**Hand-over note: robot arm for feeding press brakes**

I visited a specialist in bending automation that sells complete cells through press-brake dealers. It needs a floor-mounted six-axis industrial robot arm that takes blanks from a stack, holds them in the press, follows the bend and puts the parts down. It expects to take 400 a year.

What they need:

- Payload 45 kg with the gripper; reach 2200 mm to the wrist centre. The load's centre lies up to 200 mm in front of the tool flange and 100 mm to the side.
- The arm stands close to the press. Bend lines lie 800 to 1000 mm above the floor, and nobody will dig a pit.
- No blind sector: the base must turn past 180 degrees each way. The wrist must turn a sheet over in either direction.
- Speeds of at least 150 deg/s at the base, 100 at the shoulder, 170 at the elbow and 200 at each wrist axis.
- Repeatability 0.1 mm, approached from the same side.
- Mass up to 600 kg, for the dealers' lifting gear.
- IP54, among mill scale and oil mist.

What it must fit:

- Floor plates with four M20 anchors on a 480 mm square.
- Existing grippers: six M8 screws on a 113 mm circle, two 6 mm pins on the same circle midway between screws, and a centring rim of 98 mm, 3 mm deep. They need air at 6 bar, 24 V at 1 A and six signal lines at the wrist.
- The customer's own cabinet, which holds the drives and control on a 400 V three-phase supply.

If power fails, the arm must hold its load, and afterwards know its position without a reference run. Dealers' fitters must be able to do the routine upkeep on site with hand tools.

On our side: we build robots and have our own machine shop. No hardened dies can be made for this arm, and two fitters with one crane assemble it.

## Design

**What a sheet at full stretch asks**

The load weighs 45 × 9.81 = 441 N. The worst case is a level arm with the load 200 mm beyond the flange. With 180 mm from the wrist centre to the flange, the load sits 380 mm from the tilt axis. With the side offset, the wrist holds 441 × √(0.38² + 0.10²) = 173 N m, about 185 with the head's own weight. The last axis holds 441 × 0.10 = 44 N m. The links' own weight is added below as an estimate.

**A short lower arm and a long forearm**

The reach is 385 mm of shoulder offset, 575 mm of lower arm and 1240 mm of forearm, together 2200 mm. Two equal links of about 907 mm would give the same reach. But the shoulder is 372 mm high, so an upright lower arm would then put the elbow at 1279 mm, well above the bend line. With 575 mm the elbow stands at 947 mm, and the forearm reaches level into the press without a pit.

The price is paid at the elbow. The load's moment there is 441 × 1.62 = 715 N m, against 568 with equal links. With the forearm and wrist it comes to about 1230 N m.

**The shoulder carries the arm without a balancer**

At the shoulder the load asks 441 × 2.195 = 969 N m, and with the links about 2200. A gas spring could take part of that, but it adds a wearing part beside the press. A 320-size cycloidal reducer bears 3136 N m by itself, so I leave the balancer out.

**Six drives**

Rated torque is motor torque × ratio × 0.8, capped by the reducer.

| Axis | Motor, N m | Ratio | Rated, N m | Asked, N m |
|---|---|---|---|---|
| Swing | 28.4 | 103.6 | 1960 | see below |
| Shoulder | 28.4 | 140 | 3136 | 2200 |
| Elbow | 14.3 | 124.2 | 1420 | 1230 |
| Roll | 2.39 | 106.7 | 200 | 185 |
| Tilt | 2.39 | 108 | 205 | 185 |
| Turn | 2.39 | 82 | 156 | 44 |

The stretched arm, with its load 200 mm beyond the flange, has an estimated 600 kg m² about the swing axis. At 4 rad/s² that asks 2400 N m, against a peak of 4900.

Five axes use cycloidal reducers, whose own bearings carry the next link. The elbow motor holds load all day: 1230 / 124.2 / 0.8 = 12.4 N m of its 14.3.

**Cables through the middle of swing and roll**

A motor on the swing axis would block the cables. It therefore stands off centre and drives a hollow reducer through a 37:110 gear pair. A fixed tube of 72 mm bore leads the harness up. A corrugated conduit carries it past the shoulder and elbow.

The roll axis turns 200 degrees each way, and an outside hose would wrap round the forearm. I use a hollow strain wave reducer instead. The cables twist over about 300 mm, the front half of it in a tube of 28 mm bore; their maker must confirm those 670 degrees per metre.

That reducer's bearing is the tightest limit in the arm: 849 N m of tilt. The load hangs 0.93 m in front of it and gives 410 N m at rest; the 35 kg wrist adds about 150. Each rad/s² of the elbow adds 45 × 1.62 × 0.93 = 68 N m for the load and about 20 for the wrist. At 4 rad/s² that would make 910 N m, so the controller may use 4 rad/s² only with the load close to the flange. With the load 200 mm out it must hold the elbow to 3 rad/s² and the shoulder, which moves the load on a longer lever, to 2. Both must stay lower when axes accelerate together. The manual gives these limits as settings for the customer's controller. They apply where the push adds to the weight, in starting a lift or stopping a descent; in the other half of a move the weight relieves the bearing. The elbow's 3 rad/s² makes 824 N m, 3% under the limit on an estimated wrist, which must be weighed first. A brake stop obeys no setting; its push is still to be worked out.

**A wrist with one cheek**

A fork would support the head on both sides, but it needs a second cheek outside a barrel 133 mm across, just where the last motor's cables loop. The head hangs on the tilt reducer's bearings instead, and that side stays open. A belt in the single cheek lets the tilt motor lie 227 mm back from its axis.

**Turning past half a turn**

A fixed stop cannot allow more than 180 degrees each way. A steel dog therefore slides 76 mm each way in a track on the base, pushed by a tongue under the turret, and the swing reaches 190 degrees. The tongue overlaps the dog by 27 mm and should bend at about 85 kN, as a replaceable part.

**Iron up to the elbow, mostly aluminium beyond**

At 400 a year without dies, sand castings with machined seats suit the hollow links. Welded boxes would need many pieces and a jig for each link. Base, turret and lower arm are of ductile iron. Forearm, wrist body and head are of A356-T6, since iron of the same walls would weigh 2.6 times as much at the far end.

The forearm's waist is roughly a tube of 144 mm with an 8 mm wall. At the elbow's peak of 3060 N m it sees about 28 MPa, and the alloy yields at 165. Fatigue at the cover opening isn't worked out yet, and must be before release.

Gears are hobbed and case-hardened, pulleys and tubes turned, and covers and brackets laser-cut.

**Joints that locate only once**

A spigot centres each cycloidal reducer's carrier. One dowel clocks it in a slot that points away from the spigot, so the two fits don't fight.

Twelve M6 screws hold the wrist to the roll output. At 850 N m the outermost takes 850 000 × 82.5 / 41 600 = 1.7 kN, against about 13 kN of preload. Hardened washers protect the aluminium under the heads.

**Keeping oil in and scale out**

The motors are IP65. O-rings and lip seals close the grease spaces, gaskets close the covers, and foam with a hole for each cable closes both ends of the forearm. The wrist's motor pocket stays open, so its motor and connectors rely on their own seals.

All six motors have brakes and absolute encoders. Two lithium cells, each behind a diode, are to keep the turn counts, so one can be changed while the other works; the model has only their holders' holes so far.

**Order of assembly and upkeep**

The turret, with its reducer and centre gear, is lowered onto the base and screwed from below. Lower arm and forearm are joined on a bench and hung on the turret, then motors 2 and 3 go in. The roll drive follows as a unit, located by two dowels while its screws are started. The wrist comes built up but for its gland bracket and gripper fittings; its root screws need an angle-head driver. Harness, forearm cover and connector box close the job.

Grease ports are reached from outside. The plug plate draws off on cable loops to reach the cells.

**Check against the brief**

- 45 kg at 2200 mm: torques met by calculation, with the elbow held to 3 rad/s² and the shoulder to 2 against the weight of a load 200 mm out; but roll and tilt, at 185 of 200 and 205 N m, aren't sure until the head is weighed. Lasting motor torque is to be confirmed with the supplier, first for the roll.
- Bend line without a pit: met, elbow at 947 mm.
- Ranges: met, 190 degrees at the base and 200 at the roll.
- Speeds: met, at 172, 119 and 189 deg/s, and 247 at the slowest wrist axis. With full load 200 mm out, the elbow needs 84 degrees to reach 170 deg/s in a lift at 3 rad/s². Stopping at 6 rad/s² takes 42 more, together 126 of its 157; it puts 6 × 88 = 528 N m on the roll reducer's bearing, less what the weight takes off.
- Repeatability 0.1 mm: to be tested. The swing gears' play alone is about 0.1 mm at the flange if the approach side changes.
- Mass: met, 520 kg of 600.
- IP54: to be tested.
- Anchors, gripper pattern and gripper supplies: met, with M20 holes on 480 mm, M8 and 6 mm pins on 113 mm, a 98 mm rim, air, and 8 poles for 24 V and signals.
- 400 V cabinet: the customer must confirm that its drives suit the motors and encoders.
- Power failure: position kept once cells and diodes are in; holding by the brakes to be tested, after the supplier confirms 2200 / 140 = 15.7 N m at the shoulder.
- Upkeep on site: met for grease, and for cells once fitted. Changing the roll belt through the forearm's cover opening is to be tested, after working out how it clears the cables and hose inside it.
- No dies: met. Assembly by two fitters with one crane: to be tested on the first arm.

The swing stop cannot absorb the roughly 2.7 kJ of the stretched arm at full speed, so the controller's limits and the brakes must; if they fail, the arm can bend the tongue, tear its cables and strike someone in a sector that the limits should keep free. The swing can reach every side anyway, so the manual calls for guarding all round, whatever limits are set. This stays open until the customer confirms safety-rated axis limits; without them the stop needs a damper.

A weak spot still open: the forearm's collar ribs may hold a small casting void, so the first castings are to be cut open there; if one shows, the ribs must change.

design.py (build123d, millimetres) builds the pieces and their assembly, and ends with product, the parts list, where each made piece names the folder of its shop programs. Its other words: bodies: what moves as one, the first standing still; joins: how the copies of a body hold; joints: a tree, each at 0 in the pose drawn; stops: copies that meet at the end of a range; couples: gears, screws, belts and cables; followers: pushed along until they touch; cables: drawn only; order: each copy with the way it comes from, and how far; show: about six seconds of the product at work; stands: false if it is held, hung or bolted down; mounted: what a wall, door or bench holds; pushed: stays until it is moved on; yearly: how many are made in a year; spec: the ratings, loads, sizes and flows of such a product; turn: leaves its place by turning; drives: what moves each axis; tools: tool points with their payload. Part 1 of 5:

FILE: design.py
"""Six-axis press-brake tending robot: 45 kg payload, 2200 mm reach, 520 kg."""
import math
from functools import cache
from typing import NamedTuple

from build123d import *


# ---------------------------------------------------------------- axes and pose
SHOULDER_OFFSET, SHOULDER_HEIGHT = 385, 372
LOWER_ARM, FOREARM, HAND = 575, 1240, 180
POSE = {1: 0, 2: -50, 3: -10, 4: 0, 5: 22, 6: 0}
RANGE = {1: (-190, 190), 2: (-70, 110), 3: (-95, 62), 4: (-200, 200), 5: (-130, 130), 6: (-360, 360)}
SPEED = {1: 172, 2: 119, 3: 189, 4: 284, 5: 247, 6: 355}

# Each link has x along it and y along the pitch axes; the robot faces -x.
SHOULDER = (-SHOULDER_OFFSET, SHOULDER_HEIGHT)
ELBOW, WRIST = (LOWER_ARM, 0), (FOREARM, 0)
AT_LOWER_ARM = Pos(-SHOULDER_OFFSET, 0, SHOULDER_HEIGHT) * Rot(0, -90 - POSE[2], 0)
AT_FOREARM = AT_LOWER_ARM * Pos(LOWER_ARM, 0, 0) * Rot(0, -90 - POSE[3], 0)
AT_HEAD = AT_FOREARM * Pos(FOREARM, 0, 0) * Rot(0, -POSE[5], 0)

# ---------------------------------------------------------------- shop standards
DRAFT = 1.5
STOCK = 3
LEAD_IN = 0.8
PIN_SLIP = 0.02  # the dowels are ISO 2338 h8, so much under their size, and slide into H7 holes
PIN_PLAY, PIN_SLACK = 0.05, 1  # a dowel's slot is so much over that size across, and each way along
CENTRE = (0, 0)
PITCH = {3: 0.5, 4: 0.7, 5: 0.8, 6: 1, 8: 1.25, 10: 1.5, 12: 1.75, 14: 2, 16: 1.5}  # M16 is the fine thread of glands and sockets
PLUG_PITCH = 1.5  # the grease ports are M12 x 1.5, for flush DIN 906 plugs, which draw tight on their 1:16 taper
CLEARANCE = {3: 3.4, 4: 4.5, 5: 5.5, 6: 6.6, 8: 9, 10: 11, 12: 13.5, 14: 15.5, 16: 17.5}
COUNTERBORE = {4: 8, 5: 10, 6: 11, 8: 15, 10: 18, 12: 20, 14: 24}
DRILL_POINT = 140
TURN_TO = {"+X": Rot(0, 90, 0), "-X": Rot(0, -90, 0), "+Y": Rot(-90, 0, 0), "-Y": Rot(90, 0, 0), "+Z": Rot(0, 0, 0), "-Z": Rot(180, 0, 0)}


# ---------------------------------------------------------------- features
# A feature is cut from one side ("+Y": the tool comes from +y). Its levels are coordinates along that axis,
# and its spots are the other two coordinates, in the order x, y, z.
class Holes(NamedTuple):
    name: str
    side: str
    level: float
    spots: list
    d: float
    depth: float
    kind: str = "drill"  # or "tap", "tap through", "ream"
    sink: tuple = None  # counterbore: diameter, depth
    above: float = 0  # metal that may stand over the level
    lean: float = 0  # degrees about y, for a hole that is drilled in a jig
    fine: float = 0  # the pitch of a fine thread, which is tapped in a jig


class Seat(NamedTuple):
    name: str
    side: str
    top: float
    floor: float
    centre: tuple
    d: float
    hole: float = 0  # diameter that is open already
    lead_in: float = 0


class Pocket(NamedTuple):
    name: str
    side: str
    top: float
    floor: float
    corners: list
    radius: float


def sign(side):
    return 1 if side[0] == "+" else -1


def point(side, level, spot=CENTRE):
    place = list(spot)
    place.insert("XYZ".index(side[-1]), level)
    return Vector(*place)


def seated(side, level, spot=CENTRE, turn=0):
    """A place on a face, with z pointing out of it."""
    return Pos(point(side, level, spot)) * TURN_TO[side] * Rot(0, 0, turn)


def mouth_of(holes, spot):
    return Pos(point(holes.side, holes.level, spot)) * Rot(0, holes.lean, 0) * TURN_TO[holes.side]


def across(axis, level):
    """The sketch plane square to an axis."""
    return {"X": Plane.YZ.offset(level), "Y": Plane.XZ.offset(-level), "Z": Plane.XY.offset(level)}[axis[-1]]


def polar(radius, angle, centre=CENTRE):
    return centre[0] + radius * math.cos(math.radians(angle)), centre[1] + radius * math.sin(math.radians(angle))


def bolt_circle(d, count, first=0, centre=CENTRE, skip=()):
    return [polar(d / 2, first + k * 360 / count, centre) for k in range(count) if k not in skip]


def oblong(u0, u1, v0, v1):
    return [(u0, v0), (u1, v0), (u1, v1), (u0, v1)]


def mirrored(half):
    """An outline that is symmetric about its first axis, from its upper half."""
    return [(u, -v) for u, v in half if v] + half[::-1]


def outline(corners, radius=0):
    """A sketch through corners; a corner's third number is its own radius."""
    flat = [c[:2] for c in corners]
    area = sum(a[0] * b[1] - a[1] * b[0] for a, b in zip(flat, flat[1:] + flat[:1]))
    with BuildSketch() as sketch:
        Polygon(*(flat if area > 0 else flat[::-1]), align=None)
        for u, v, *own in corners:
            if r := own[0] if own else radius:
                fillet(sketch.vertices().sort_by_distance((u, v, 0))[0], r)
    return sketch.sketch


def prism(axis, start, end, corners, radius=0, taper=0):
    """An outline extruded along an axis, drawn in by taper toward the end."""
    with BuildPart() as part:
        extrude(across(axis, start) * outline(corners, radius), amount=abs(end - start), dir=point(axis, math.copysign(1, end - start)), taper=taper)
    return part.part


def turned(profile, axis="Z", centre=CENTRE):
    """A profile of (radius, level) points revolved about an axis."""
    with BuildPart() as part:
        revolve(Plane.XZ * outline(profile), Axis.Z)
    return seated("+" + axis[-1], 0, centre) * part.part


def boss(axis, start, end, centre, d, taper=DRAFT):
    """A round of diameter d at start, drawn in by taper toward the end."""
    return turned([(0, start), (d / 2, start), (d / 2 - abs(end - start) * math.tan(math.radians(taper)), end), (0, end)], axis, centre)


def pitch_of(holes):
    return holes.fine or PITCH.get(holes.d, 0)


def tap_drill(holes):
    return round(holes.d - pitch_of(holes) + 0.001, 1)


def drill_depth(holes):
    """How deep the drill's full diameter goes."""
    return holes.depth + {"tap": 3 * pitch_of(holes), "ream": 2}.get(holes.kind, 0)


def removed(cut):
    """The solids that a machined feature takes away."""
    if isinstance(cut, Pocket):
        return [prism(cut.side, cut.floor, cut.top, cut.corners, cut.radius)]
    if isinstance(cut, Seat):
        r, mouth = cut.d / 2, cut.top - sign(cut.side) * cut.lead_in
        wall = [(r, mouth), (r + cut.lead_in, cut.top)] if cut.lead_in else [(r, cut.top)]
        return [turned([(0, cut.floor), (r, cut.floor), *wall, (0, cut.top)], cut.side, cut.centre)]
    r, deep = cut.d / 2, drill_depth(cut)
    pilot = {"tap": tap_drill(cut) / 2, "ream": r - 0.1}.get(cut.kind, r)
    mouth = [(cut.sink[0] / 2, cut.above), (cut.sink[0] / 2, -cut.sink[1]), (r, -cut.sink[1])] if cut.sink else [(r, cut.above)]
    foot = [(r, -cut.depth)] + ([(pilot, -cut.depth), (pilot, -deep)] if deep > cut.depth else [])
    tool = turned([(0, cut.above), *mouth, *foot, (0, -deep - pilot / math.tan(math.radians(DRILL_POINT / 2)))])
    return [mouth_of(cut, spot) * tool for spot in cut.spots]


def machine(cuts):
    """Cuts the features from the part that is being built."""
    add([solid for cut in cuts for solid in removed(cut)], mode=Mode.SUBTRACT)


def tapped(name, side, level, spots, d, depth):
    return Holes(name, side, level, spots, d, depth, "tap")


def screw_holes(name, side, level, spots, d, depth, sunk=0, above=0):
    """Clearance holes for screws of size d, whose heads are sunk by so much."""
    return Holes(name, side, level, spots, CLEARANCE[d], depth, sink=(COUNTERBORE[d], sunk) if sunk else None, above=above)


def zero_mark(side, level, spot):
    """It lines up with its fellow across the joint when the axis stands at zero, and so finds the motor's turn; the encoder gives the rest"""
    return Holes("zero mark", side, level, [spot], 4, 4, above=1)


def drafted(axis, parting, low, high, corners, radius=0):
    """An outline that is widest in the mould's parting and drawn in toward both ends."""
    with BuildPart() as part:
        for end in (low, high):
            if end != parting:
                add(prism(axis, parting, end, corners, radius, DRAFT))
    return part.part


def slot(a, b, width):
    """Corners of a slot with round ends at a and b."""
    angle = math.degrees(math.atan2(b[1] - a[1], b[0] - a[0]))
    return [(*polar(width / math.sqrt(2), angle + turn, end), width / 2 - 0.5) for end, turn in ((a, 135), (a, 225), (b, 315), (b, 45))]


def pin_slot(side, level, spot, d, depth, angle=0):
    """The seat of a dowel that only clocks a piece. It points away from the spigot or dowel that places the piece, and so takes up the error in their distance."""
    corners = slot(polar(-PIN_SLACK, angle, spot), polar(PIN_SLACK, angle, spot), d + PIN_PLAY)
    return Pocket("dowel's slot", side, level, level - sign(side) * depth, corners, corners[0][2])


def faired(rows, count):
    """Rows at even steps, on curves through the given ones that never overshoot them."""
    rates = [[(v - u) / (b[0] - a[0]) for u, v in zip(a, b)] for a, b in zip(rows, rows[1:])]
    slopes = [rates[0], *([2 * p * q / (p + q) if p * q > 0 else 0 for p, q in zip(a, b)] for a, b in zip(rates, rates[1:])), rates[-1]]
    steps = []
    for i in range(count):
        x = rows[0][0] + (rows[-1][0] - rows[0][0]) * i / (count - 1)
        k = max(k for k in range(len(rows) - 1) if rows[k][0] <= x)
        h = rows[k + 1][0] - rows[k][0]
        t = (x - rows[k][0]) / h
        steps.append([(1 + 2 * t) * (1 - t) ** 2 * a + t * (1 - t) ** 2 * h * p + t * t * (3 - 2 * t) * b + t * t * (t - 1) * h * q
                      for a, b, p, q in zip(rows[k], rows[k + 1], slopes[k], slopes[k + 1])])
    return steps


def section(x, y0, flat0, ya, yb, y1, flat1, high, fullness, pull):
    """A link's section at x: flats at y0 and y1, flanks from ya to yb at z = +-high, and curved corners between them.
    The faces that cross the parting lean in from it."""
    lean = math.tan(math.radians(DRAFT))
    if pull == "Y":
        near, far = [(y0, flat0), (y0, high + y0 * lean), (ya, high + ya * lean)], [(yb, high - yb * lean), (y1, high - y1 * lean), (y1, flat1)]
        runs = [[(y0, 0), near[0]], near, [near[2], (0, high)], [(0, high), far[0]], far, [far[2], (y1, 0)]]
    else:
        near, far = [(y0 + flat0 * lean, flat0), (y0 + high * lean, high), (ya, high)], [(yb, high), (y1 - high * lean, high), (y1 - flat1 * lean, flat1)]
        runs = [[(y0, 0), near[0]], near, [near[2], far[0]], far, [far[2], (y1, 0)]]
    runs += [[(y, -z) for y, z in run[::-1]] for run in runs[::-1]]
    edges = []
    for run in runs:
        points = [Vector(x, y, z) for y, z in run]
        if len(points) == 3:
            middle = (points[0] + points[2]) / 2
            edges.append(Edge.make_bezier(points[0], middle + (points[1] - middle) * fullness, points[2]))
        else:
            edges.append(Edge.make_line(*points))
    return Wire(edges)


def lofted(rows, pull, count):
    return Solid.make_loft([section(*row, pull) for row in faired(rows, count)])


def inset(rows, wall):
    """The rows of the room inside a wall."""
    return [(x, y0 + wall, flat0 - wall / 2, ya + wall / 2, yb - wall, y1 - 1.3 * wall, flat1 - wall / 2, high - wall, fullness)
            for x, y0, flat0, ya, yb, y1, flat1, high, fullness in rows]


# ---------------------------------------------------------------- bought units
class Motor(NamedTuple):
    """A braked servo motor; its flange's face is z = 0, its shaft points to +z and its sockets to -x."""
    name: str
    size: float
    spigot: tuple
    circle: float
    screw: int
    flange: float
    shaft: tuple
    key: tuple
    length: float
    cap: tuple
    plug: float
    grams: int


MOTOR_KIND = "IP65, with shaft seal, 24 V brake and absolute encoder"
MOTOR_180 = Motor("servo motor 180 mm 400 V 4.4 kW 28.4 N m, to 3000 rpm, " + MOTOR_KIND, 180, (114.3, 3), 200, 12, 18, (35, 79), (10, 8, 56), 225, (96, 80), 34, 24000)
MOTOR_130 = Motor("servo motor 130 mm 400 V 3 kW 14.3 N m, to 4000 rpm, " + MOTOR_KIND, 130, (110, 5), 145, 8, 14, (24, 55), (8, 7, 36), 200, (84, 46), 26, 16000)
MOTOR_80 = Motor("servo motor 80 mm 400 V 750 W 2.39 N m, to 6000 rpm, " + MOTOR_KIND, 80, (70, 3), 90, 6, 8, (19, 35), (6, 6, 22), 102, (74, 23), 15, 3000)
STATOR_130_D, ROTOR_130_D, IRON_130_LONG, WINDING_130_HEAD = 120, 76, 100, 12  # the elbow's motor holds the load all day, so its iron fills the frame
BRAKE_130_GAP, BRAKE_130_LONG = 4, 35  # behind the winding
AIR_GAP = 0.7
SHAFT_SHOULDER = 1  # stands so far over the spigot
BEARING_FLOAT = 0.5  # between the rear bearing and the brake; the wave washer in this gap isn't drawn
END_SCREW = {35: 12, 24: 8, 19: 6}


class Reducer(NamedTuple):
    """A cycloidal reducer; its carrier's face is z = 0 and the rest lies below."""
    name: str
    ratio: float
    length: float
    flange: tuple  # diameter, from, to
    body: tuple
    carrier: float
    bore: float
    case_screws: tuple  # circle, count, first angle, size
    carrier_screws: tuple
    grams: int


REDUCER_1 = Reducer("hollow cycloidal reducer 200C, 1960 N m, ratio 34.86", 34.86, 91, (347, -58, -22), (300, -91, -16), 260, 106, (324, 16, 11.25, 12), (200, 12, 15, 14), 55600)
REDUCER_2 = Reducer("cycloidal reducer 320E, 3136 N m, ratio 141", 141, 125, (325, -63, -37), (284, -115, -11), 245, 55, (304, 16, 11.25, 12), (210, 12, 0, 12), 44300)
REDUCER_3 = Reducer("cycloidal reducer 160N, 1600 N m, ratio 125.21", 125.21, 104, (238, -78, -56), (202, -98, -10), 179, 40, (220, 12, 15, 10), (150, 12, 0, 12), 22100)
# The wrist's three reducers come sealed and greased
REDUCER_5 = Reducer("sealed cycloidal reducer 42N, 412 N m, ratio 81", 81, 58, (159, -48, -34), (124, -58, -8), 100, 25, (142, 12, 15, 6), (74, 8, 22.5, 8), 5300)
REDUCER_6 = Reducer("sealed cycloidal reducer 25N, 245 N m, ratio 41", 41, 62, (133, -40, -12), (113, -52, -12), 94, 25, (123, 16, 11.25, 5), (70, 12, 15, 6), 3800)
FIT, SPIGOT_PLAY = 0.03, 0.1  # taken off a shaft in a turned or ground bore, and off a spigot in a milled one
RUNNING = 0.1
BACK_COVER = 3
O_RING_CORD, O_RING_GROOVE = 3, (4, 2.3)  # squeezed by 23%
HAND_PLUG_Z = -28
INPUT_SCREW, SEALING_WASHER = 80, {12: (12.2, 18, 1.5), 8: (8.2, 14, 1)}  # the length of the screws that draw the input gears of axes 2 and 3 onto their motors' shafts

ROLL_REDUCER = "sealed hollow strain wave reducer 40, 268 N m, ratio 80"
ROLL_RATIO = 80
ROLL_CASE_D, ROLL_SPIGOT_D, ROLL_OUTPUT_D, ROLL_PILOT_D = 182, 140, 178, 120
ROLL_SPIGOT_X, ROLL_CASE_X, ROLL_RECESS_X, ROLL_SEAM_X, ROLL_FACE_X, ROLL_PILOT_X = 631, 660, 703, 715, 724, 728
ROLL_SHAFT_D, ROLL_SHAFT_BORE, ROLL_SHAFT_X = 45, 36, 582
ROLL_THROUGH_SCREWS = [polar(80, a) for a in (60, 120, 150, 210, 240, 300)]
ROLL_CASE_SCREWS = bolt_circle(160, 4) + [polar(80, a) for a in (20, 340)]
ROLL_DOWEL_ANGLE = 45
ROLL_DOWEL = polar(75, ROLL_DOWEL_ANGLE)
ROLL_OUTPUT_SCREWS = [polar(along, quarter + 90, polar(82.5, quarter)) for quarter in range(0, 360, 90) for along in (-14, 0, 14)]

ROLL_BEARING = (114, 140, 19)
ROLL_THROUGH_SINK, ROLL_KEY, ROLL_KEY_END = 12, (4, 4, 20), 609  # a low key, for the shaft is hollow
TUBE_4_D, HOLLOW_PULLEY_END, SET_SCREW_X, SHAFT_FLAT = 33, 612, 604, 21.5
SET_SCREW_SIDES = {"+Y": 90, "-X": 180}
SLEEVE_BORE, SLEEVE_FLANGE, SLEEVE_SCREWS = 84, (172, 216, 226), bolt_circle(158, 8)
SLEEVE_BEARING = (90, 115, 13)  # 61818, in the carrier of reducer 1; the sleeve and the centre gear stand on it
SHORT_KEY = (6, 6, 14)
CIRCLIP, CIRCLIP_GROOVE = (31.3, 38.5, 1.2), 1.3

SOCKET_HEAD = {3: (5.5, 2.5), 4: (7, 3), 5: (8.5, 4), 6: (10, 5), 8: (13, 6), 10: (16, 8), 12: (18, 10), 14: (21, 12)}
BUTTON_HEAD = {3: (5.7, 1.65, 2), 4: (7.6, 2.2, 2.5), 5: (9.5, 2.75, 3), 6: (10.5, 3.3, 4)}
NUT_M6, WASHER_M6, WIDE_WASHER_M6, WIDE_WASHER_M12 = (10, 5.2), (6.4, 12, 1.6), (6.6, 22, 2), (13.5, 44, 4)
CONDUIT_D, CONDUIT_HEIGHT = 28, 26
SADDLE_THICK, SADDLE_WIDE, SADDLE_LINER = 2, 20, {42: 31, 24: 19}  # the liners' bores are those of the packed bundles
LOCK_WASHER_M6, SPRING_WASHER_M6, SPRING_WASHER_M12 = (6.4, 11, 0.7), (6.1, 11.8, 1.6), (12.2, 21.1, 2.5)
WASHER_M8 = (8.4, 16, 1.6)
LUG_M6, LUG_LONG = (6.4, 12, 1), 18
BUFFER_STUD, BULKHEAD_THREAD = 14, 12
WRIST_PLUG, WRIST_PLUG_SCREWS = (64, 44, 30), [(0, -15), (0, 15)]


def spots_of(screws, centre=CENTRE, skip=()):
    return bolt_circle(*screws[:3], centre, skip)


def dowel(unit):
    """Diameter and length of the pin that clocks a carrier, and how far it stands from the axis."""
    return (10, 20, 0.3 * unit.carrier) if unit.carrier > 140 else (6, 12, 0.3 * unit.carrier)


def dowel_slot(side, level, unit, centre=CENTRE):
    d, length, radius = dowel(unit)
    return pin_slot(side, level, polar(radius, 0, centre), d, length / 2 + 1)


def motor_spots(motor, centre=CENTRE):
    return bolt_circle(motor.circle, 4, 45, centre)


def ring(inner, outer, low, high, chamfer=0):
    """The profile of a plain ring."""
    r = outer / 2
    rim = [(r - chamfer, low), (r, low + chamfer), (r, high - chamfer), (r - chamfer, high)] if chamfer else [(r, low), (r, high)]
    return [(inner / 2, low), *rim, (inner / 2, high)]


def keyseat(shaft_d, key, end):
    """A DIN 6885 key in a shaft that ends at that level; it lies on the +x side."""
    width, height, length = key
    floor = shaft_d / 2 - 0.6 * height
    with BuildPart() as part:
        with BuildSketch(Plane.YZ.offset(floor)):
            with Locations((0, end - 3 - length / 2)):
                SlotOverall(length, width, rotation=90)
        extrude(amount=height)
    return part.part


def keyway_top(shaft_d, key):
    return shaft_d / 2 + 0.4 * key[1] + 0.3


def keyway(shaft_d, key, low, high):
    return prism("Z", low, high, oblong(0, keyway_top(shaft_d, key), -key[0] / 2, key[0] / 2))


def motor_inside(motor):
    """The brake's diameter, journal, bearing diameter and width, and the levels of the stator's and the brake's ends."""
    room = motor.length - motor.flange - 0.12 * motor.size
    front = -motor.flange - 4
    stator, brake = (front - 0.62 * room, front), (front - 0.92 * room, front - 0.68 * room)
    if motor is MOTOR_130:
        back = front - IRON_130_LONG - 2 * WINDING_130_HEAD
        stator, brake = (back, front), (back - BRAKE_130_GAP - BRAKE_130_LONG, back - BRAKE_130_GAP)
    return round(0.8 * motor.size), motor.shaft[0] + 6, round(0.45 * motor.size) + 8, motor.flange - 2, stator, brake


def motor_iron(motor):
    """The stator's diameter, the radius of its bore, and how far the winding's heads stand over its iron."""
    if motor is MOTOR_130:
        return STATOR_130_D, ROTOR_130_D / 2 + AIR_GAP, WINDING_130_HEAD
    d, _, _, _, (low, high), _ = motor_inside(motor)
    return d, 0.29 * d, 0.14 * (high - low)


def rear_bearing_seat(motor):
    _, _, _, width, _, brake = motor_inside(motor)
    return brake[0] - BEARING_FLOAT - width


def socket_mouths(motor):
    """Where the power and the encoder cable end."""
    half, cap = motor.size / 2, motor.cap[0] / 2
    if motor is MOTOR_80:
        return (-half - 14, 0, 22 - motor.length), (-cap - 14, 0, -motor.length - motor.cap[1] / 2)
    return (-half - 0.8 * motor.plug, 1.7 * motor.plug, 1.2 * motor.plug - motor.length), (-cap - 1.45 * motor.plug, 52, -motor.length - 0.6 * motor.cap[1])


def add_socket(motor, mouth, wall):
    x, y, z = mouth
    pad = 0.7 * motor.plug
    add(prism("X", -wall + 1, -wall - 5, oblong(-pad, pad, z - pad, z + pad), 3))
    add(turned(ring(0, motor.plug, x - (0.5 * motor.plug if y else 0), -wall, motor.plug / 10), "X", (0, z)))
    if y:
        add(turned(ring(0, 0.85 * motor.plug, 0, y, 1.5), "Y", (x, z)))


@cache
def make_motor_housing(motor):
    half, channel = motor.size / 2, motor.circle / math.sqrt(8) - 0.85 * motor.screw
    bore, journal, bearing, width, _, brake = motor_inside(motor)
    seat = rear_bearing_seat(motor)
    with BuildPart() as housing:
        with BuildSketch():
            Rectangle(motor.size, motor.size)
            Circle(motor.circle / 2 + 1.25 * motor.screw, mode=Mode.INTERSECT)
            with Locations(*motor_spots(motor)):
                Circle(CLEARANCE[motor.screw] / 2, mode=Mode.SUBTRACT)
        extrude(amount=-motor.flange)
        for start, end, edge in ((motor.flange, 0.8 * motor.length, channel), (0.8 * motor.length, motor.length, channel - 0.04 * motor.size)):
            with BuildSketch(Plane.XY.offset(-start)):
                Rectangle(motor.size, motor.size)
                with GridLocations(2 * edge + half, 2 * edge + half, 2, 2):
                    RectangleRounded(half, half, 0.8 * motor.screw, mode=Mode.SUBTRACT)
            extrude(amount=start - end)
        add(turned(ring(0, motor.spigot[0] - SPIGOT_PLAY, 0, motor.spigot[1])))
        add_socket(motor, socket_mouths(motor)[0], half)
        room = [(0, 9), (journal / 2 + 0.3, 9), (journal / 2 + 0.3, -2), (bearing / 2, -2), (bearing / 2, -motor.flange), (bore / 2, -motor.flange), (bore / 2, brake[0]),
                (bearing / 2, brake[0]), (bearing / 2, seat), (journal / 2 + 0.3, seat), (journal / 2 + 0.3, -motor.length), (0, -motor.length)]
        add(turned(room), mode=Mode.SUBTRACT)
        if motor is MOTOR_130:  # the stator's bore is wider than the brake's, and ends before the channels deepen
            add(turned(ring(0, STATOR_130_D, brake[1], -motor.flange)), mode=Mode.SUBTRACT)
    return housing.part


@cache
def make_motor_cap(motor):
    size, length = motor.cap
    with BuildPart() as cap:
        with BuildSketch(Plane.XY.offset(-motor.length)):
            RectangleRounded(size, size, size / 6)
        extrude(amount=-length)
        fillet(cap.edges().group_by(Axis.Z)[0], 2)
        if motor is MOTOR_80:
            add([boss("Z", 0, -2 * motor.length, spot, COUNTERBORE[motor.screw] + 1, 0) for spot in motor_spots(motor)], mode=Mode.SUBTRACT)
        add_socket(motor, socket_mouths(motor)[1], size / 2)
        add(turned(ring(0, size - 12, 3 - motor.length - length, -motor.length)), mode=Mode.SUBTRACT)
    return cap.part


@cache
def make_motor_stator(motor):
    (d, bore, head), (low, high) = motor_iron(motor), motor_inside(motor)[4]
    inner, outer = bore + 0.03 * d, 0.46 * d  # of the winding
    with BuildPart() as stator:
        revolve(Plane.XZ * outline([(bore, low + head), (inner, low + head), (inner, low, 2), (outer, low, 2), (outer, low + head), (d / 2, low + head),
                                    (d / 2, high - head), (outer, high - head), (outer, high, 2), (inner, high, 2), (inner, high - head), (bore, high - head)]), Axis.Z)
    return stator.part


@cache
def make_motor_rotor(motor):
    _, journal, _, _, (low, high), _ = motor_inside(motor)
    _, bore, head = motor_iron(motor)
    (d, length), r, magnets = motor.shaft, (journal - RUNNING) / 2, bore - AIR_GAP
    shoulder, tail = motor.spigot[1] + SHAFT_SHOULDER, -motor.length - 0.4 * motor.cap[1]
    with BuildPart() as rotor:
        revolve(Plane.XZ * outline([(0, tail), (4, tail), (4, 2 - motor.length), (r, 2 - motor.length), (r, low + head), (magnets, low + head), (magnets, high - head), (r, high - head),
                                    (r, shoulder), ((d - FIT) / 2, shoulder), ((d - FIT) / 2, length - 1), (d / 2 - 1, length), (0, length)]), Axis.Z)
        add(keyseat(d, motor.key, length), mode=Mode.SUBTRACT)
        with Locations((0, 0, length)):
            Hole(END_SCREW[d] / 2, 2.5 * END_SCREW[d])
    return rotor.part


@cache
def make_motor_brake(motor):
    bore, journal, _, _, _, (low, high) = motor_inside(motor)
    coil, plate = low + 0.6 * (high - low), 0.1 * (high - low)
    with BuildPart() as brake:
        revolve(Plane.XZ * outline([(journal / 2 + 1, low), (bore / 2, low), (bore / 2, coil + plate), (0.4 * bore, coil + plate), (0.4 * bore, high - plate), (bore / 2, high - plate),
                                    (bore / 2, high), (journal / 2 + 1, high)]), Axis.Z)
    return brake.part


@cache
def make_motor_encoder(motor):
    d, top = min(motor.cap[0] - 20, 60), -motor.length
    with BuildPart() as encoder:
        revolve(Plane.XZ * outline([(0, top - 0.7 * motor.cap[1]), (d / 2, top - 0.7 * motor.cap[1]), (d / 2, top), (4.2, top), (4.2, top - 0.45 * motor.cap[1]), (0, top - 0.45 * motor.cap[1])]), Axis.Z)
    return encoder.part


@cache
def make_ring(inner, outer, width):
    """A washer, a bearing or one of its rings, standing on z = 0."""
    with BuildPart() as part:
        with BuildSketch():
            Circle(outer / 2)
            Circle(inner / 2, mode=Mode.SUBTRACT)
        extrude(amount=width)
    return part.part


def make_motor_bearing(motor):
    return make_ring(*motor_inside(motor)[1:4])


def motor_bearing_places(motor):
    return [Pos(0, 0, -motor.flange), Pos(0, 0, rear_bearing_seat(motor))]


@cache
def make_key(motor):
    return keyseat(motor.shaft[0], motor.key, motor.shaft[1])


def reducer_inside(unit):
    """The levels of the front plate's back, the discs' back and the rear plate's back; the main bearings' size; the cranks' circle and diameter."""
    front, discs, rear = (-round(share * unit.length) for share in (0.33, 0.57, 0.78))
    bearing = (round(0.9 * unit.carrier), unit.carrier + 6, round(0.12 * unit.length))
    return front, discs, rear, bearing, (0.9 * unit.carrier + unit.bore) / 2, round(0.09 * unit.carrier)


def carrier_o_ring(unit):
    """The bore of the O-ring in a carrier's face: inside the screws and the dowel, so that none of their holes passes it by."""
    return round(2 * dowel(unit)[2]) - 22


def spigot_o_ring(spigot):
    """The bore of the O-ring that a spigot's end squeezes on the floor of its seat."""
    return math.ceil(spigot) - 2 * O_RING_CORD - 1


def pilot_depth(unit):
    return unit.flange[1] - unit.body[1] + O_RING_GROOVE[1]


def spigot_depth(motor):
    return motor.spigot[1] + O_RING_GROOVE[1]


@cache
def make_reducer_case(unit):
    (flange, low, high), (body, back, front) = unit.flange, unit.body
    plate, discs, _, (_, outer, width), circle, _ = reducer_inside(unit)
    spigot, size = (body - SPIGOT_PLAY) / 2, unit.case_screws[3]
    with BuildPart() as case:
        nose = [(spigot, high), (spigot, front)] if front > high else []
        revolve(Plane.XZ * outline([(outer / 2, back), (spigot - 1, back), (spigot, back + 1), (spigot, low), (flange / 2 - 1, low), (flange / 2, low + 1), (flange / 2, high - 1), (flange / 2 - 1, high), *nose,
                                    (unit.carrier / 2 + 0.3, front), (unit.carrier / 2 + 0.3, plate + width), (outer / 2, plate + width), (outer / 2, plate), (outer / 2 - 3, plate), (outer / 2 - 3, discs), (outer / 2, discs)]), Axis.Z)
        if unit is not REDUCER_1:  # the back cover
            wall, floor = unit.carrier / 2 - 2, BACK_COVER - unit.length
            add(turned(ring(2 * wall, outer + 2, back, back + BACK_COVER)))
            add(turned(ring(2 * wall, 2 * (wall + BACK_COVER), -unit.length, back + BACK_COVER)))
            add(turned(ring(0 if unit in (REDUCER_2, REDUCER_3) else unit.bore, 2 * wall + 2, -unit.length, floor)))
        if unit in (REDUCER_2, REDUCER_3):  # the grease comes in from behind
            add([boss("Z", -unit.length, floor, spot, round(0.2 * unit.carrier), 0) for spot in bolt_circle(circle, 3, 60)], mode=Mode.SUBTRACT)
        if unit is REDUCER_6:
            add(boss("Y", flange / 2, outer / 2 - 4, (0, HAND_PLUG_Z), 12, 0), mode=Mode.SUBTRACT)
        with Locations(*[(*spot, high) for spot in spots_of(unit.case_screws)]):
            if unit in (REDUCER_5, REDUCER_6):
                CounterBoreHole(CLEARANCE[size] / 2, SOCKET_HEAD[size][0] / 2 + 0.25, size + 0.5, high - low)
            else:
                Hole(CLEARANCE[size] / 2, high - low)
    return case.part


def carrier_thread(unit):
    return -reducer_inside(unit)[0] - 2


@cache
def make_reducer_carrier(unit):
    front, discs, rear, (inner, _, width), circle, crank = reducer_inside(unit)
    face, seat, bore = (unit.carrier - SPIGOT_PLAY) / 2, (inner - RUNNING) / 2, unit.bore / 2
    with BuildPart() as carrier:
        revolve(Plane.XZ * outline([(bore, 0), (face - 1, 0), (face, -1), (face, front + width + RUNNING), (seat, front + width + RUNNING), (seat, front), (bore, front)]), Axis.Z)
        revolve(Plane.XZ * outline([(bore, discs), (seat, discs), (seat, discs - width - RUNNING), (face, discs - width - RUNNING), (face, rear), (bore, rear)]), Axis.Z)
        with BuildSketch(Plane.XY.offset(discs)):
            with PolarLocations(circle / 2, 3, 60):
                Circle(crank)
        extrude(amount=front - discs)
        with Locations(*[(*spot, discs) for spot in bolt_circle(circle, 3)]):
            Cylinder(crank / 2, discs - rear, align=(Align.CENTER, Align.CENTER, Align.MAX), mode=Mode.SUBTRACT)
        with Locations(*spots_of(unit.carrier_screws)):
            Cylinder(unit.carrier_screws[3] / 2, carrier_thread(unit), align=(Align.CENTER, Align.CENTER, Align.MAX), mode=Mode.SUBTRACT)
        d, length, radius = dowel(unit)
        with Locations((radius, 0)):
            Cylinder(d / 2, length / 2, align=(Align.CENTER, Align.CENTER, Align.MAX), mode=Mode.SUBTRACT)
        if unit.carrier > 140:
            add(turned(ring(carrier_o_ring(unit) - 1, carrier_o_ring(unit) - 1 + 2 * O_RING_GROOVE[0], -O_RING_GROOVE[1], 0)), mode=Mode.SUBTRACT)
        if unit is REDUCER_1:
            add(turned(ring(0, SLEEVE_BEARING[1], front, front + SLEEVE_BEARING[2])), mode=Mode.SUBTRACT)
    return carrier.part


def make_reducer_bearing(unit):
    return make_ring(*reducer_inside(unit)[3])


def reducer_bearing_places(unit):
    front, discs, _, (_, _, width), _, _ = reducer_inside(unit)
    return [Pos(0, 0, front), Pos(0, 0, discs - width)]


@cache
def make_cycloid_disc(unit):
    front, discs, _, (_, outer, _), circle, crank = reducer_inside(unit)
    lobes, tip = 39, outer / 2 - 3.5
    with BuildPart() as disc:
        with BuildSketch():
            with BuildLine():
                Spline([polar(tip - 0.025 * tip * (k % 2), k * 180 / lobes) for k in range(2 * lobes)], periodic=True)
            make_face()
            Circle(unit.bore / 2 + 2, mode=Mode.SUBTRACT)
            with PolarLocations(circle / 2, 3, 60):
                Circle(crank + 2, mode=Mode.SUBTRACT)
            with PolarLocations(circle / 2, 3):
                Circle(0.7 * crank, mode=Mode.SUBTRACT)
        extrude(amount=(front - discs) / 2 - 1)
    return disc.part


def disc_places(unit):
    front, discs = reducer_inside(unit)[:2]
    return [Pos(0, 0, discs + 0.5), Pos(0, 0, (front + discs) / 2 + 0.5)]


@cache
def make_crankshaft(unit):
    """With its planet gear, whose teeth aren't drawn."""
    front, discs, rear, (_, outer, _), circle, crank = reducer_inside(unit)
    planet = min((circle - unit.bore) / 2 - 0.5, (outer - circle) / 2 - 1)
    with BuildPart() as shaft:
        revolve(Plane.XZ * outline([(0, front), (0.7 * crank, front), (0.7 * crank, discs), (crank / 2, discs), (crank / 2, rear - 1), (planet, rear - 1), (planet, BACK_COVER + 1 - unit.length), (0, BACK_COVER + 1 - unit.length)]), Axis.Z)
    return shaft.part


def crank_places(unit):
    return [Pos(*spot) for spot in bolt_circle(reducer_inside(unit)[4], 3)]


def input_screw_seat(motor):
    """The level of the sealing washer under the input gear's screw, which goes two diameters into the shaft."""
    d = END_SCREW[motor.shaft[0]]
    return motor.shaft[1] - 2 * d + INPUT_SCREW - SEALING_WASHER[d][2]


@cache
def make_input_gear(motor, unit, face):
    """It is keyed on the motor's shaft and drawn against its shoulder, and stands as the motor does; face is the level of the carrier's face."""
    (d, depth), hub = motor.shaft, unit.bore - RUNNING
    mouth, length, screw = motor.spigot[1] + SHAFT_SHOULDER, face + unit.length - BACK_COVER - 0.5, END_SCREW[d]
    with BuildPart() as gear:
        revolve(Plane.XZ * outline([(d / 2 + 0.5, mouth), (hub / 2 - 1, mouth), (hub / 2, mouth + 1), (hub / 2, length - 2), (hub / 2 - 1, length), (0, length), (0, depth + 2), (d / 2, depth + 2),
                                    (d / 2, mouth + 0.5)]), Axis.Z)
        add(keyway(d, motor.key, mouth, depth + 2), mode=Mode.SUBTRACT)
        with Locations((0, 0, length)):
            CounterBoreHole(CLEARANCE[screw] / 2, COUNTERBORE[screw] / 2, length - input_screw_seat(motor))
    return gear.part


@cache
def make_input_shaft(unit, shoulder, end):
    """The keyed input of a wrist reducer; it points to +z from the carrier's face, so the unit's back is at z = length."""
    d, r, (front, discs) = MOTOR_80.shaft[0], (unit.bore - RUNNING) / 2, reducer_inside(unit)[:2]
    with BuildPart() as shaft:
        revolve(Plane.XZ * outline([(0, 6), (r, 6), (r, shoulder), ((d - FIT) / 2, shoulder), ((d - FIT) / 2, end - 1), (d / 2 - 1, end), (0, end)]), Axis.Z)
        add(turned(ring(unit.bore - 2, unit.bore + 3, RUNNING - front, -discs - RUNNING)))  # a collar keeps it between the carrier's plates
        add(keyseat(d, SHORT_KEY, end), mode=Mode.SUBTRACT)
        with Locations((0, 0, end)):
            Hole(END_SCREW[d] / 2, 2.5 * END_SCREW[d])
    return shaft.part


@cache
def make_dowel(d, length):
    with BuildPart() as pin:
        revolve(Plane.XZ * outline(ring(0, d - PIN_SLIP, 0, length, d / 10)), Axis.Z)
    return pin.part


def make_roll_case():
    with BuildPart() as case:
        r, spigot = ROLL_CASE_D / 2, (ROLL_SPIGOT_D - SPIGOT_PLAY) / 2
        revolve(Plane.XZ * outline([(26.05, ROLL_SPIGOT_X), (spigot - 1, ROLL_SPIGOT_X), (spigot, ROLL_SPIGOT_X + 1), (spigot, ROLL_CASE_X), (r, ROLL_CASE_X), (r, ROLL_SEAM_X),
                                    (ROLL_OUTPUT_D / 2 + 0.3, ROLL_SEAM_X), (ROLL_OUTPUT_D / 2 + 0.3, ROLL_RECESS_X), (70, ROLL_RECESS_X), (70, ROLL_RECESS_X - 20), (53, ROLL_RECESS_X - 20),
                                    (53, ROLL_SPIGOT_X + 12), (26.05, ROLL_SPIGOT_X + 12)]), Axis.Z)
        with Locations(*[(*spot, ROLL_RECESS_X) for spot in ROLL_THROUGH_SCREWS]):
            CounterBoreHole(CLEARANCE[8] / 2, 7, ROLL_THROUGH_SINK, ROLL_RECESS_X - ROLL_CASE_X)
        with Locations(*[(*spot, ROLL_CASE_X) for spot in ROLL_CASE_SCREWS]):
            Cylinder(3, 15, align=(Align.CENTER, Align.CENTER, Align.MIN), mode=Mode.SUBTRACT)
    return case.part


def make_roll_output():
    """The flexspline with its flange."""
    with BuildPart() as output:
        r, back, pilot = ROLL_OUTPUT_D / 2, ROLL_RECESS_X + RUNNING, (ROLL_PILOT_D - SPIGOT_PLAY) / 2
        revolve(Plane.XZ * outline([(TUBE_4_D / 2, ROLL_PILOT_X), (pilot - 1, ROLL_PILOT_X), (pilot, ROLL_PILOT_X - 1), (pilot, ROLL_FACE_X), (r, ROLL_FACE_X), (r, back), (56.95, back), (56.95, ROLL_RECESS_X - 19),
                                    (52.5, ROLL_RECESS_X - 19), (52.5, ROLL_SPIGOT_X + 16), (51, ROLL_SPIGOT_X + 16), (51, ROLL_SEAM_X - 3), (TUBE_4_D / 2, ROLL_SEAM_X - 3)]), Axis.Z)
        for spots, d, depth in ((ROLL_THROUGH_SCREWS, 14, 25), (ROLL_OUTPUT_SCREWS, 6, 14), ([ROLL_DOWEL], 6, 6)):
            with Locations(*[(*spot, ROLL_FACE_X) for spot in spots]):
                Cylinder(d / 2, depth, align=(Align.CENTER, Align.CENTER, Align.MAX), mode=Mode.SUBTRACT)
    return output.part


@cache
def make_roll_key():
    return keyseat(ROLL_SHAFT_D, ROLL_KEY, ROLL_KEY_END)


def make_wave_generator():
    with BuildPart() as shaft:
        r, bore, cam = (ROLL_SHAFT_D - FIT) / 2, ROLL_SHAFT_BORE / 2, ROLL_SPIGOT_X + 18
        revolve(Plane.XZ * outline([(bore, ROLL_SHAFT_X), (r - 1, ROLL_SHAFT_X), (r, ROLL_SHAFT_X + 1), (r, HOLLOW_PULLEY_END), (26, HOLLOW_PULLEY_END), (26, cam), (50.9, cam), (50.9, cam + 18), (26, cam + 18),
                                    (26, ROLL_SEAM_X - 3 - RUNNING), (bore, ROLL_SEAM_X - 3 - RUNNING)]), Axis.Z)
        for turn in SET_SCREW_SIDES.values():
            add(Rot(0, 0, turn) * prism("Z", SET_SCREW_X - 3, SET_SCREW_X + 3, oblong(SHAFT_FLAT, 30, -10, 10)), mode=Mode.SUBTRACT)
        add(make_roll_key(), mode=Mode.SUBTRACT)
    return shaft.part


def make_centre_sleeve():
    """The hollow input of reducer 1; the centre gear is screwed to it."""
    with BuildPart() as sleeve:
        r, flange, journal = (REDUCER_1.bore - RUNNING) / 2, (SLEEVE_FLANGE[0] - FIT) / 2, (SLEEVE_BEARING[0] - FIT) / 2
        shoulder = CARRIER_1_Z - reducer_inside(REDUCER_1)[0]
        end = shoulder - SLEEVE_BEARING[2]
        revolve(Plane.XZ * outline([(SLEEVE_BORE / 2, end), (journal, end), (journal, shoulder), (journal + 3, shoulder), (journal + 3, shoulder + 2), (r, shoulder + 2), (r, SLEEVE_FLANGE[1]),
                                    (flange, SLEEVE_FLANGE[1]), (flange, SLEEVE_FLANGE[2]), (SLEEVE_BORE / 2, SLEEVE_FLANGE[2])]), Axis.Z)
        with Locations(*[(*spot, SLEEVE_FLANGE[2]) for spot in SLEEVE_SCREWS]):
            Hole(3, SLEEVE_FLANGE[2] - SLEEVE_FLANGE[1])
    return sleeve.part


@cache
def make_short_key():
    return keyseat(MOTOR_80.shaft[0], SHORT_KEY, 0)


@cache
def make_screw(d, length):
    """ISO 4762."""
    head, socket = SOCKET_HEAD[d]
    with BuildPart() as screw:
        revolve(Plane.XZ * outline([(0, -length), (d / 2 - 0.5, -length), (d / 2, 0.5 - length), (d / 2, 0), (head / 2, 0), (head / 2, 0.9 * d), (head / 2 - 0.1 * d, d), (0, d)]), Axis.Z)
        with BuildSketch(Plane.XY.offset(d)):
            RegularPolygon(socket / 2, 6, major_radius=False)
        extrude(amount=-0.55 * d, mode=Mode.SUBTRACT)
    return screw.part


@cache
def make_button_screw(d, length):
    """ISO 7380."""
    head, high, socket = BUTTON_HEAD[d]
    with BuildPart() as screw:
        revolve(Plane.XZ * outline([(0, -length), (d / 2 - 0.4, -length), (d / 2, 0.4 - length), (d / 2, 0), (head / 2, 0), (head / 2, 0.15 * high), (0.38 * head, 0.65 * high), (0.2 * head, high), (0, high)]), Axis.Z)
        with BuildSketch(Plane.XY.offset(high)):
            RegularPolygon(socket / 2, 6, major_radius=False)
        extrude(amount=-0.6 * high, mode=Mode.SUBTRACT)
    return screw.part


def make_hexagon(flats, high, d=0, shank=0):
    """A nut, or with a shank a bolt."""
    with BuildPart() as part:
        with BuildSketch():
            RegularPolygon(flats / 2, 6, major_radius=False)
            if not shank:
                Circle(d / 2, mode=Mode.SUBTRACT)
        extrude(amount=high)
        if shank:
            Cylinder(d / 2, shank, align=(Align.CENTER, Align.CENTER, Align.MAX))
    return part.part


@cache
def make_set_screw(d, length):
    with BuildPart() as screw:
        Cylinder(d / 2, length, align=(Align.CENTER, Align.CENTER, Align.MAX))
        with BuildSketch():
            RegularPolygon(d / 4, 6, major_radius=False)
        extrude(amount=-d / 2, mode=Mode.SUBTRACT)
    return screw.part


@cache
def make_grease_plug():
    with BuildPart() as plug:
        revolve(Plane.XZ * outline([(0, -10), (6, -10), (6, 0), (10, 0), (10, 2), (9, 3), (0, 3)]), Axis.Z)
        with BuildSketch(Plane.XY.offset(3)):
            RegularPolygon(3, 6, major_radius=False)
        extrude(amount=-6, mode=Mode.SUBTRACT)
    return plug.part


@cache
def make_lip_seal(shaft, outer, width):
    with BuildPart() as seal:
        r, rim = shaft / 2, outer / 2
        revolve(Plane.XZ * outline([(r + 1, 0), (rim, 0), (rim, width), (rim - 2, width), (rim - 2, 2), (r + 3, 2), (r + 3, width - 1), (r + 1, width - 1), (r - 0.2, width - 3), (r + 1, 3)]), Axis.Z)
    return seal.part


@cache
def make_o_ring(bore):
    with BuildPart() as o_ring:
        Torus((bore + O_RING_CORD) / 2, O_RING_CORD / 2)
    return o_ring.part


def make_circlip():
    bore, _, thick = CIRCLIP
    with BuildPart() as clip:
        add(make_ring(*CIRCLIP))
        add(prism("Z", 0, thick, oblong(bore / 2 + 0.5, bore / 2 + 5, -6, 6)))
        add(prism("Z", 0, thick, oblong(0, bore, -1, 1)), mode=Mode.SUBTRACT)
        add([boss("Z", 0, thick, (bore / 2 + 2.6, y), 2.5, 0) for y in (-3.5, 3.5)], mode=Mode.SUBTRACT)
    return clip.part


@cache
def make_conduit_holder():
    """It stands on z = 0, and the conduit runs along x."""
    with BuildPart() as holder:
        with BuildSketch(Plane.YZ):
            with Locations((0, CONDUIT_HEIGHT)):
                Circle(20)
                RectangleRounded(50, 12, 2)
            Rectangle(32, 16, align=(Align.CENTER, Align.MIN))
            with Locations((0, CONDUIT_HEIGHT)):
                Circle(CONDUIT_D / 2 + 0.2, mode=Mode.SUBTRACT)
        extrude(amount=14, both=True)
        add(turned(ring(36, 41, -5, 5), "X", (0, CONDUIT_HEIGHT)) & prism("Z", CONDUIT_HEIGHT + 7, 60, oblong(-9, 9, -30, 30)), mode=Mode.SUBTRACT)
        Cylinder(3, 9, align=(Align.CENTER, Align.CENTER, Align.MIN), mode=Mode.SUBTRACT)
    return holder.part


def saddle_feet(d):
    return d / 2 + 13, -d / 2 - 13


def make_saddle(d):
    """A strap of that width on z = 0, whose rubber liner is squeezed on the bundle, which runs along x."""
    with BuildPart() as saddle:
        with BuildSketch(Plane.YZ):
            r = d / 2 + SADDLE_THICK
            Rectangle(d + 42, SADDLE_THICK, align=(Align.CENTER, Align.MIN))
            add(outline([(-r, 0), (r, 0), (r, d / 2 + r, r - 0.5), (-r, d / 2 + r, r - 0.5)]))
            with Locations((0, d / 2)):
                Circle(SADDLE_LINER[d] / 2, mode=Mode.SUBTRACT)
        extrude(amount=SADDLE_WIDE / 2, both=True)
        with Locations(*[(0, y, SADDLE_THICK) for y in saddle_feet(d)]):
            Hole(CLEARANCE[6] / 2)
    return saddle.part


def make_earth_lug():
    bore, outer, thick = LUG_M6
    with BuildPart() as lug:
        add(make_ring(*LUG_M6))
        add(prism("Z", 0, thick, oblong(bore / 2 + 1, LUG_LONG, -2.5, 2.5)))
        add(turned(ring(4, 6, outer / 2 + 2, LUG_LONG), "X", (0, 3.2)))
    return lug.part


def make_conduit_ball():
    with BuildPart() as ball:
        Sphere(26)
        Cylinder(CONDUIT_D / 2, 60, mode=Mode.SUBTRACT)
    return ball.part


@cache
def make_gland():
    with BuildPart() as gland:
        revolve(Plane.XZ * outline([(4, -8), (8, -8), (8, 0), (7.6, 0), (7.6, 7), (10.5, 7), (10.5, 19), (7.6, 25), (4, 25)]), Axis.Z)
        with BuildSketch():
            RegularPolygon(9.5, 6, major_radius=False)
            Circle(4, mode=Mode.SUBTRACT)
        extrude(amount=3.5)
    return gland.part


@cache
def make_buffer(high):
    with BuildPart() as buffer:
        revolve(Plane.XZ * outline([(0, -BUFFER_STUD), (4, -BUFFER_STUD), (4, 0), (15, 0), (15, 4), (12, high, 3), (0, high)]), Axis.Z)
    return buffer.part

@cache
def make_bulkhead(nose, bore):
    """A fitting with an M16 thread below z = 0, for a hose or a plug at each end."""
    with BuildPart() as bulkhead:
        revolve(Plane.XZ * outline([(bore / 2, -BULKHEAD_THREAD), (8, -BULKHEAD_THREAD), (8, 0), (nose / 2, 0), (nose / 2, 15), (nose / 2 - 1, 16), (bore / 2, 16)]), Axis.Z)
        with BuildSketch():
            RegularPolygon(9.5, 6, major_radius=False)
            Circle(bore / 2, mode=Mode.SUBTRACT)
        extrude(amount=4)
    return bulkhead.part


def make_wrist_plug():
    """A plug and its socket, mated; they hang from z = 0 on two screws."""
    with BuildPart() as plug:
        with BuildSketch():
            RectangleRounded(*WRIST_PLUG[:2], 4)
        extrude(amount=-WRIST_PLUG[2])
        with Locations(*WRIST_PLUG_SCREWS):
            Hole(2, 8)
    return plug.part


class Connector(NamedTuple):
    """A heavy-duty bulkhead housing with its inserts; its length lies along x."""
    name: str
    screws: tuple
    cut_out: tuple
    at: tuple  # on the plug plate
    grams: int


POWER_CONNECTOR = Connector("size 24B, modules of 6 x 70 A, 3 x 40 A and 12 x 16 A, with two earth terminals", (130, 32), (112, 36), (-48, 72), 480)
SIGNAL_CONNECTOR = Connector("size 10B, three modules of 17 x 10 A", (83, 32), (65, 36), (72, 72), 210)
CONNECTORS, CONNECTOR_FLANGE, CONNECTOR_BACK = (POWER_CONNECTOR, SIGNAL_CONNECTOR), 4, 16


def make_connector(kind):
    long = kind.screws[0]
    with BuildPart() as connector:
        with BuildSketch():
            RectangleRounded(long + 10, 43, 4)
            with GridLocations(*kind.screws, 2, 2):
                Circle(CLEARANCE[4] / 2, mode=Mode.SUBTRACT)
        extrude(amount=CONNECTOR_FLANGE)
        with BuildSketch(Plane.XY.offset(CONNECTOR_FLANGE)):
            RectangleRounded(long - 10, 43, 4)
        extrude(amount=24)
        with BuildSketch(Plane.XY.offset(28)):
            RectangleRounded(long - 21, 32, 2)
        extrude(amount=-12, mode=Mode.SUBTRACT)
        with BuildSketch():
            RectangleRounded(long - 25, 33, 2)
        extrude(amount=-CONNECTOR_BACK)
        for way in (1, -1):  # the two locking levers
            add(prism("X", 11.5 - long / 2, long / 2 - 11.5, [(way * y, z) for y, z in ((20, 8), (26, 8), (48, 30), (46, 38), (22, 44), (20, 38), (36, 32), (20, 16))]))
    return connector.part


# ---------------------------------------------------------------- base
PLATE, PLATE_CORNER, FOOT, FOOT_HIGH, PLATE_TOP, PAD_TOP = 552, 42, 110, 6, 30, 36
ANCHORS = oblong(-240, 240, -240, 240)  # for M20 anchor bolts on a 480 square
DOME = [(250, PLATE_TOP - 2), (240, 66, 120), (212, 108, 120), (184, 128), (183, 143), (175, 143), (174, 132)]
DOME_ROOM = [(226, -1), (224, 34), (214, 66, 80), (188, 98, 30)]
DECK_UNDER, CARRIER_1_Z, DECK_TOP = 98, 124, 132
BOX_END, BOX_HALF, BOX_NECK, BOX_SHELF, BOX_TOP = 365, 125, 82, 120, 163
BOX_PLAN = mirrored([(120, BOX_NECK), (272, BOX_NECK), (316, BOX_HALF), (BOX_END + STOCK, BOX_HALF)])
DOG_FLOOR, DOG_SLOT_FLOOR, DOG_X, DOG_TRAVEL, DOG_WIDE, DOG_FOOT, DOG_BUFFER = 116, 136, (310, 344), 76, 20, 36, 10
DOG_TRACK = DOG_TRAVEL + DOG_FOOT / 2 + DOG_BUFFER
LID_SCREWS = [(x, way * y) for way in (1, -1) for x, y in ((354, 104), (354, 35), (334, 112))]
BOX_SCREWS, BASE_EARTH = oblong(-113, 113, 19, 137), (-70, 106)
TUBE_1_D, TUBE_1_BORE, TUBE_1_SEAT = 80, 72, 82
TRUNK_SADDLE, BASE_SADDLE_X, BASE_SADDLE_Z = 42, 158, 92
CHANNEL_HALF, CHANNEL_Z = 64, (20, 96)
DRAIN_AT, DRAIN_Y, DRAIN_R = (0, 114), -172, 49  # the way from the plug to the gear case
DRAIN_SCALLOP = [(-24, 40), (-17, -8, 14), (17, -8, 14), (24, 40)]  # about the plug
BASE_SADDLE_SCREWS = [(BASE_SADDLE_X, y) for y in saddle_feet(TRUNK_SADDLE)]
BASE_CUTS = [
    *(Pocket("foot", "-Z", -STOCK, 0, oblong(x - 75 + x / 12, x + 75 + x / 12, y - 75 + y / 12, y + 75 + y / 12), 11) for x, y in [(0.92 * x, 0.92 * y) for x, y in ANCHORS]),
    Seat("screw seat", "-Z", DECK_UNDER - STOCK, DECK_UNDER, CENTRE, 240, 74),
    screw_holes("carrier screws", "-Z", DECK_UNDER, spots_of(REDUCER_1.carrier_screws), 14, CARRIER_1_Z - DECK_UNDER + 9),
    Seat("reducer seat", "+Z", DECK_TOP, CARRIER_1_Z, CENTRE, REDUCER_1.carrier, 74, LEAD_IN),
    dowel_slot("+Z", CARRIER_1_Z, REDUCER_1),
    Seat("tube seat", "+Z", CARRIER_1_Z, DECK_UNDER - 1, CENTRE, TUBE_1_SEAT, 74, LEAD_IN),
    *(Seat("anchor seat", "+Z", PAD_TOP + 1, PAD_TOP - 2, spot, 48) for spot in ANCHORS),
    *(Seat("anchor hole", "+Z", PAD_TOP - 2, -0.5, spot, 26) for spot in ANCHORS),
    Pocket("lid seat", "+Z", BOX_TOP + STOCK, BOX_TOP, oblong(255, 385, -135, 135), 11),
    Pocket("dog's window", "+Z", BOX_TOP, DOG_SLOT_FLOOR, oblong(250, DOG_X[0] + 14, -DOG_TRACK, DOG_TRACK), 6.5),
    Pocket("dog's track", "+Z", BOX_TOP, DOG_FLOOR, oblong(*DOG_X, -DOG_TRACK, DOG_TRACK), 6.5),
    tapped("lid screws", "+Z", BOX_TOP, LID_SCREWS, 5, 12),
    *(Pocket("box face", side, top, floor, oblong(BOX_END, BOX_END + 23, -142, 142), 11) for side, top, floor in (("+Z", BOX_TOP, 82), ("-Z", FOOT_HIGH - 1, 84))),
]
DRAIN_PORT = Holes("grease drain", "-Y", DRAIN_Y, [DRAIN_AT], 12, 14, "tap", above=2, fine=PLUG_PITCH)
BASE_JIG_HOLES = [
    tapped("box screws", "+X", BOX_END, BOX_SCREWS, 6, 14),
    tapped("earth screw", "+X", BOX_END, [BASE_EARTH], 6, 12),
    zero_mark("+Y", DOME[3][0] - 0.5, (0, 138)),
    tapped("saddle screws", "-Z", BASE_SADDLE_Z, BASE_SADDLE_SCREWS, 6, 12),
    DRAIN_PORT,
    Holes("grease drain", "-Y", DRAIN_Y + 14, [DRAIN_AT], tap_drill(DRAIN_PORT), -DRAIN_Y - 14 - DRAIN_R + 3.5),
    Holes("grease drain", "+Z", CARRIER_1_Z, [(DRAIN_AT[0], -DRAIN_R)], 6, CARRIER_1_Z - DRAIN_AT[1]),
]


@cache
def base_skin():
    half = PLATE / 2
    with BuildPart() as base:
        add(prism("Z", FOOT_HIGH, PLATE_TOP, oblong(-half, half, -half, half), PLATE_CORNER, DRAFT))
        for turn in range(0, 360, 90):
            add(Rot(0, 0, turn) * prism("Z", FOOT_HIGH, -STOCK, [(half - FOOT, half - FOOT, 20), (half, half - FOOT), (half, half, PLATE_CORNER), (half - FOOT, half)], taper=DRAFT))
            edge = half - (PLATE_TOP - FOOT_HIGH) * math.tan(math.radians(DRAFT))
            add(Rot(0, 0, turn) * prism("Z", PLATE_TOP, PAD_TOP, [(180, 110), (edge, 200), (edge, edge, PLATE_CORNER), (200, edge), (110, 180)], taper=20))
        revolve(Plane.XZ * outline([(0, PLATE_TOP - 2), *DOME, (0, DECK_TOP)]), Axis.Z)
        add(Pos(point("Y", DRAIN_Y, DRAIN_AT)) * Rot(-DRAFT, 0, 0) * prism("Y", 0, -70, DRAIN_SCALLOP), mode=Mode.SUBTRACT)
        add(prism("Z", FOOT_HIGH, PAD_TOP + 2, [(min(x, BOX_END - 2), y + math.copysign(7, y)) for x, y in BOX_PLAN], taper=DRAFT))
        add(prism("Z", FOOT_HIGH, BOX_SHELF, [(x + 2.2 * (x > BOX_END), y + math.copysign(2.2, y)) for x, y in BOX_PLAN], taper=1.1))
        with BuildSketch(Plane.XY.offset(BOX_SHELF)):
            add(outline(mirrored([(266, 62), (284, BOX_NECK), (318, BOX_HALF), (BOX_END + STOCK, BOX_HALF)])))
        with BuildSketch(Plane.XY.offset(BOX_TOP + STOCK)):
            add(outline(mirrored([(268, 60), (284, BOX_NECK - 4), (324, BOX_HALF - 3), (BOX_END + 2, BOX_HALF - 3)])))
        loft(ruled=True)
    return base.part


@cache
def base_room():
    with BuildPart() as room:
        revolve(Plane.XZ * outline([(0, -1), *DOME_ROOM, (136, DECK_UNDER), (126, DECK_UNDER - STOCK), (0, DECK_UNDER - STOCK)]), Axis.Z)
        add(boss("Z", DECK_UNDER - 10, DECK_TOP + 1, CENTRE, TUBE_1_SEAT - 2 * STOCK, 0))
        add(prism("Z", *CHANNEL_Z, mirrored([(150, CHANNEL_HALF), (280, CHANNEL_HALF), (322, 102), (BOX_END + 20, 102)]), 10))
        add(prism("Z", DECK_UNDER + 1, BASE_SADDLE_Z, slot(*BASE_SADDLE_SCREWS, 26), taper=5), mode=Mode.SUBTRACT)
    return room.part


def make_base():
    with BuildPart() as base:
        add(base_skin())
        add(base_room(), mode=Mode.SUBTRACT)
        machine(BASE_CUTS + BASE_JIG_HOLES)
    return base.part


# ---------------------------------------------------------------- turret
DRUM_R, DRUM_LOW, DRUM_EDGE, DRUM_TOP, DRUM_TOP_R = 190, 148, 244, 272, 167
CASE_1_Z, ROOF_UNDER, SEAL_BOSS_TOP = CARRIER_1_Z - REDUCER_1.flange[1], 254, 284
GEAR_MODULE, PINION_TEETH, CENTRE_TEETH = 2.5, 37, 110
MOTOR_1_ANGLE, MOTOR_1_Z = 80, 308  # clear of the folded forearm
MOTOR_1_AT = polar(GEAR_MODULE * (PINION_TEETH + CENTRE_TEETH) / 2, MOTOR_1_ANGLE)
CENTRE_BEARING, SEAL_1, SEAL_2, SEAL_3 = (100, 125, 13), (TUBE_1_D, 100, 10), (55, 80, 10), (40, 58, 7)
CENTRE_BEARING_Z, SEAL_1_Z = 251, 279
CENTRE_END_PLAY = 1  # over the upper bearing, so that the case screws don't clamp the centre gear between its two bearings
CENTRE_SEAT_Z = CENTRE_BEARING_Z + CENTRE_BEARING[2] + CENTRE_END_PLAY
BARREL_R, BARREL_RIM_Y, BARREL_END_Y, BARREL_END_R, MOTOR_DISH_R = 173, -64, 74, 146, 130
CARRIER_2_Y, MOTOR_2_Y, CARRIER_SINK = -25, 5, 13
NECK_HALF, NECK_WALL = 64, 16
NECK = [(-100, 151), (-190, 151), (-255, 173), (-340, 210), (-385, 372), (-305, 523), (-5, 412, 300), (75, 383, 300), (160, 336, 6), (160, 250), (-100, 250)]
TROUGH = [(-100, 175), (-186, 175), (-248, 191), (-330, 224), (-385, 372), (-300, 505), (-182, 461), (-182, 490), (170, 490), (170, 200), (-100, 200)]
FAIRING = [(-252, 76, 172, 236), (-92, 165, 151, 244)]  # x, half width, bottom, top
CABLE_PORT, CABLE_PORT_D = (-208, 203), 42
STOP_PLATE_Z, STOP_PLATE_THICK = 158, 15
STOP_SCREWS = [polar(224, 180 + a) for a in (-17, -8.5, 0, 8.5, 17)]
TURRET_CASE_SCREWS = spots_of(REDUCER_1.case_screws, skip=(3,))  # from below, and none under the pinion
HOLDER_PAD_X, HOLDER_PAD_Z, HOLDER_Y, HOLDER_SCREWS = -116, 275, 196, (50, 75)
HOLDER_PAD_SCREWS = [(HOLDER_PAD_X, s - HOLDER_Y) for s in HOLDER_SCREWS]
WALL_BOSS, WALL_BOSS_Y = [(72, 322), (102, 322)], -76
TURRET_SADDLE_X, TURRET_SADDLE_Z = -128, 304
TURRET_SADDLE_SCREWS = [(TURRET_SADDLE_X, y) for y in saddle_feet(TRUNK_SADDLE)]
GREASE_INLET_1 = Holes("grease inlet", "+Z", DRUM_TOP, [(115, 0)], 12, DRUM_TOP - ROOF_UNDER, "tap through", fine=PLUG_PITCH)
BUFFER_LUG = [(-68, -150), (-82, -204, 4), (-44, -219, 4), (40, -166), (30, -150)]
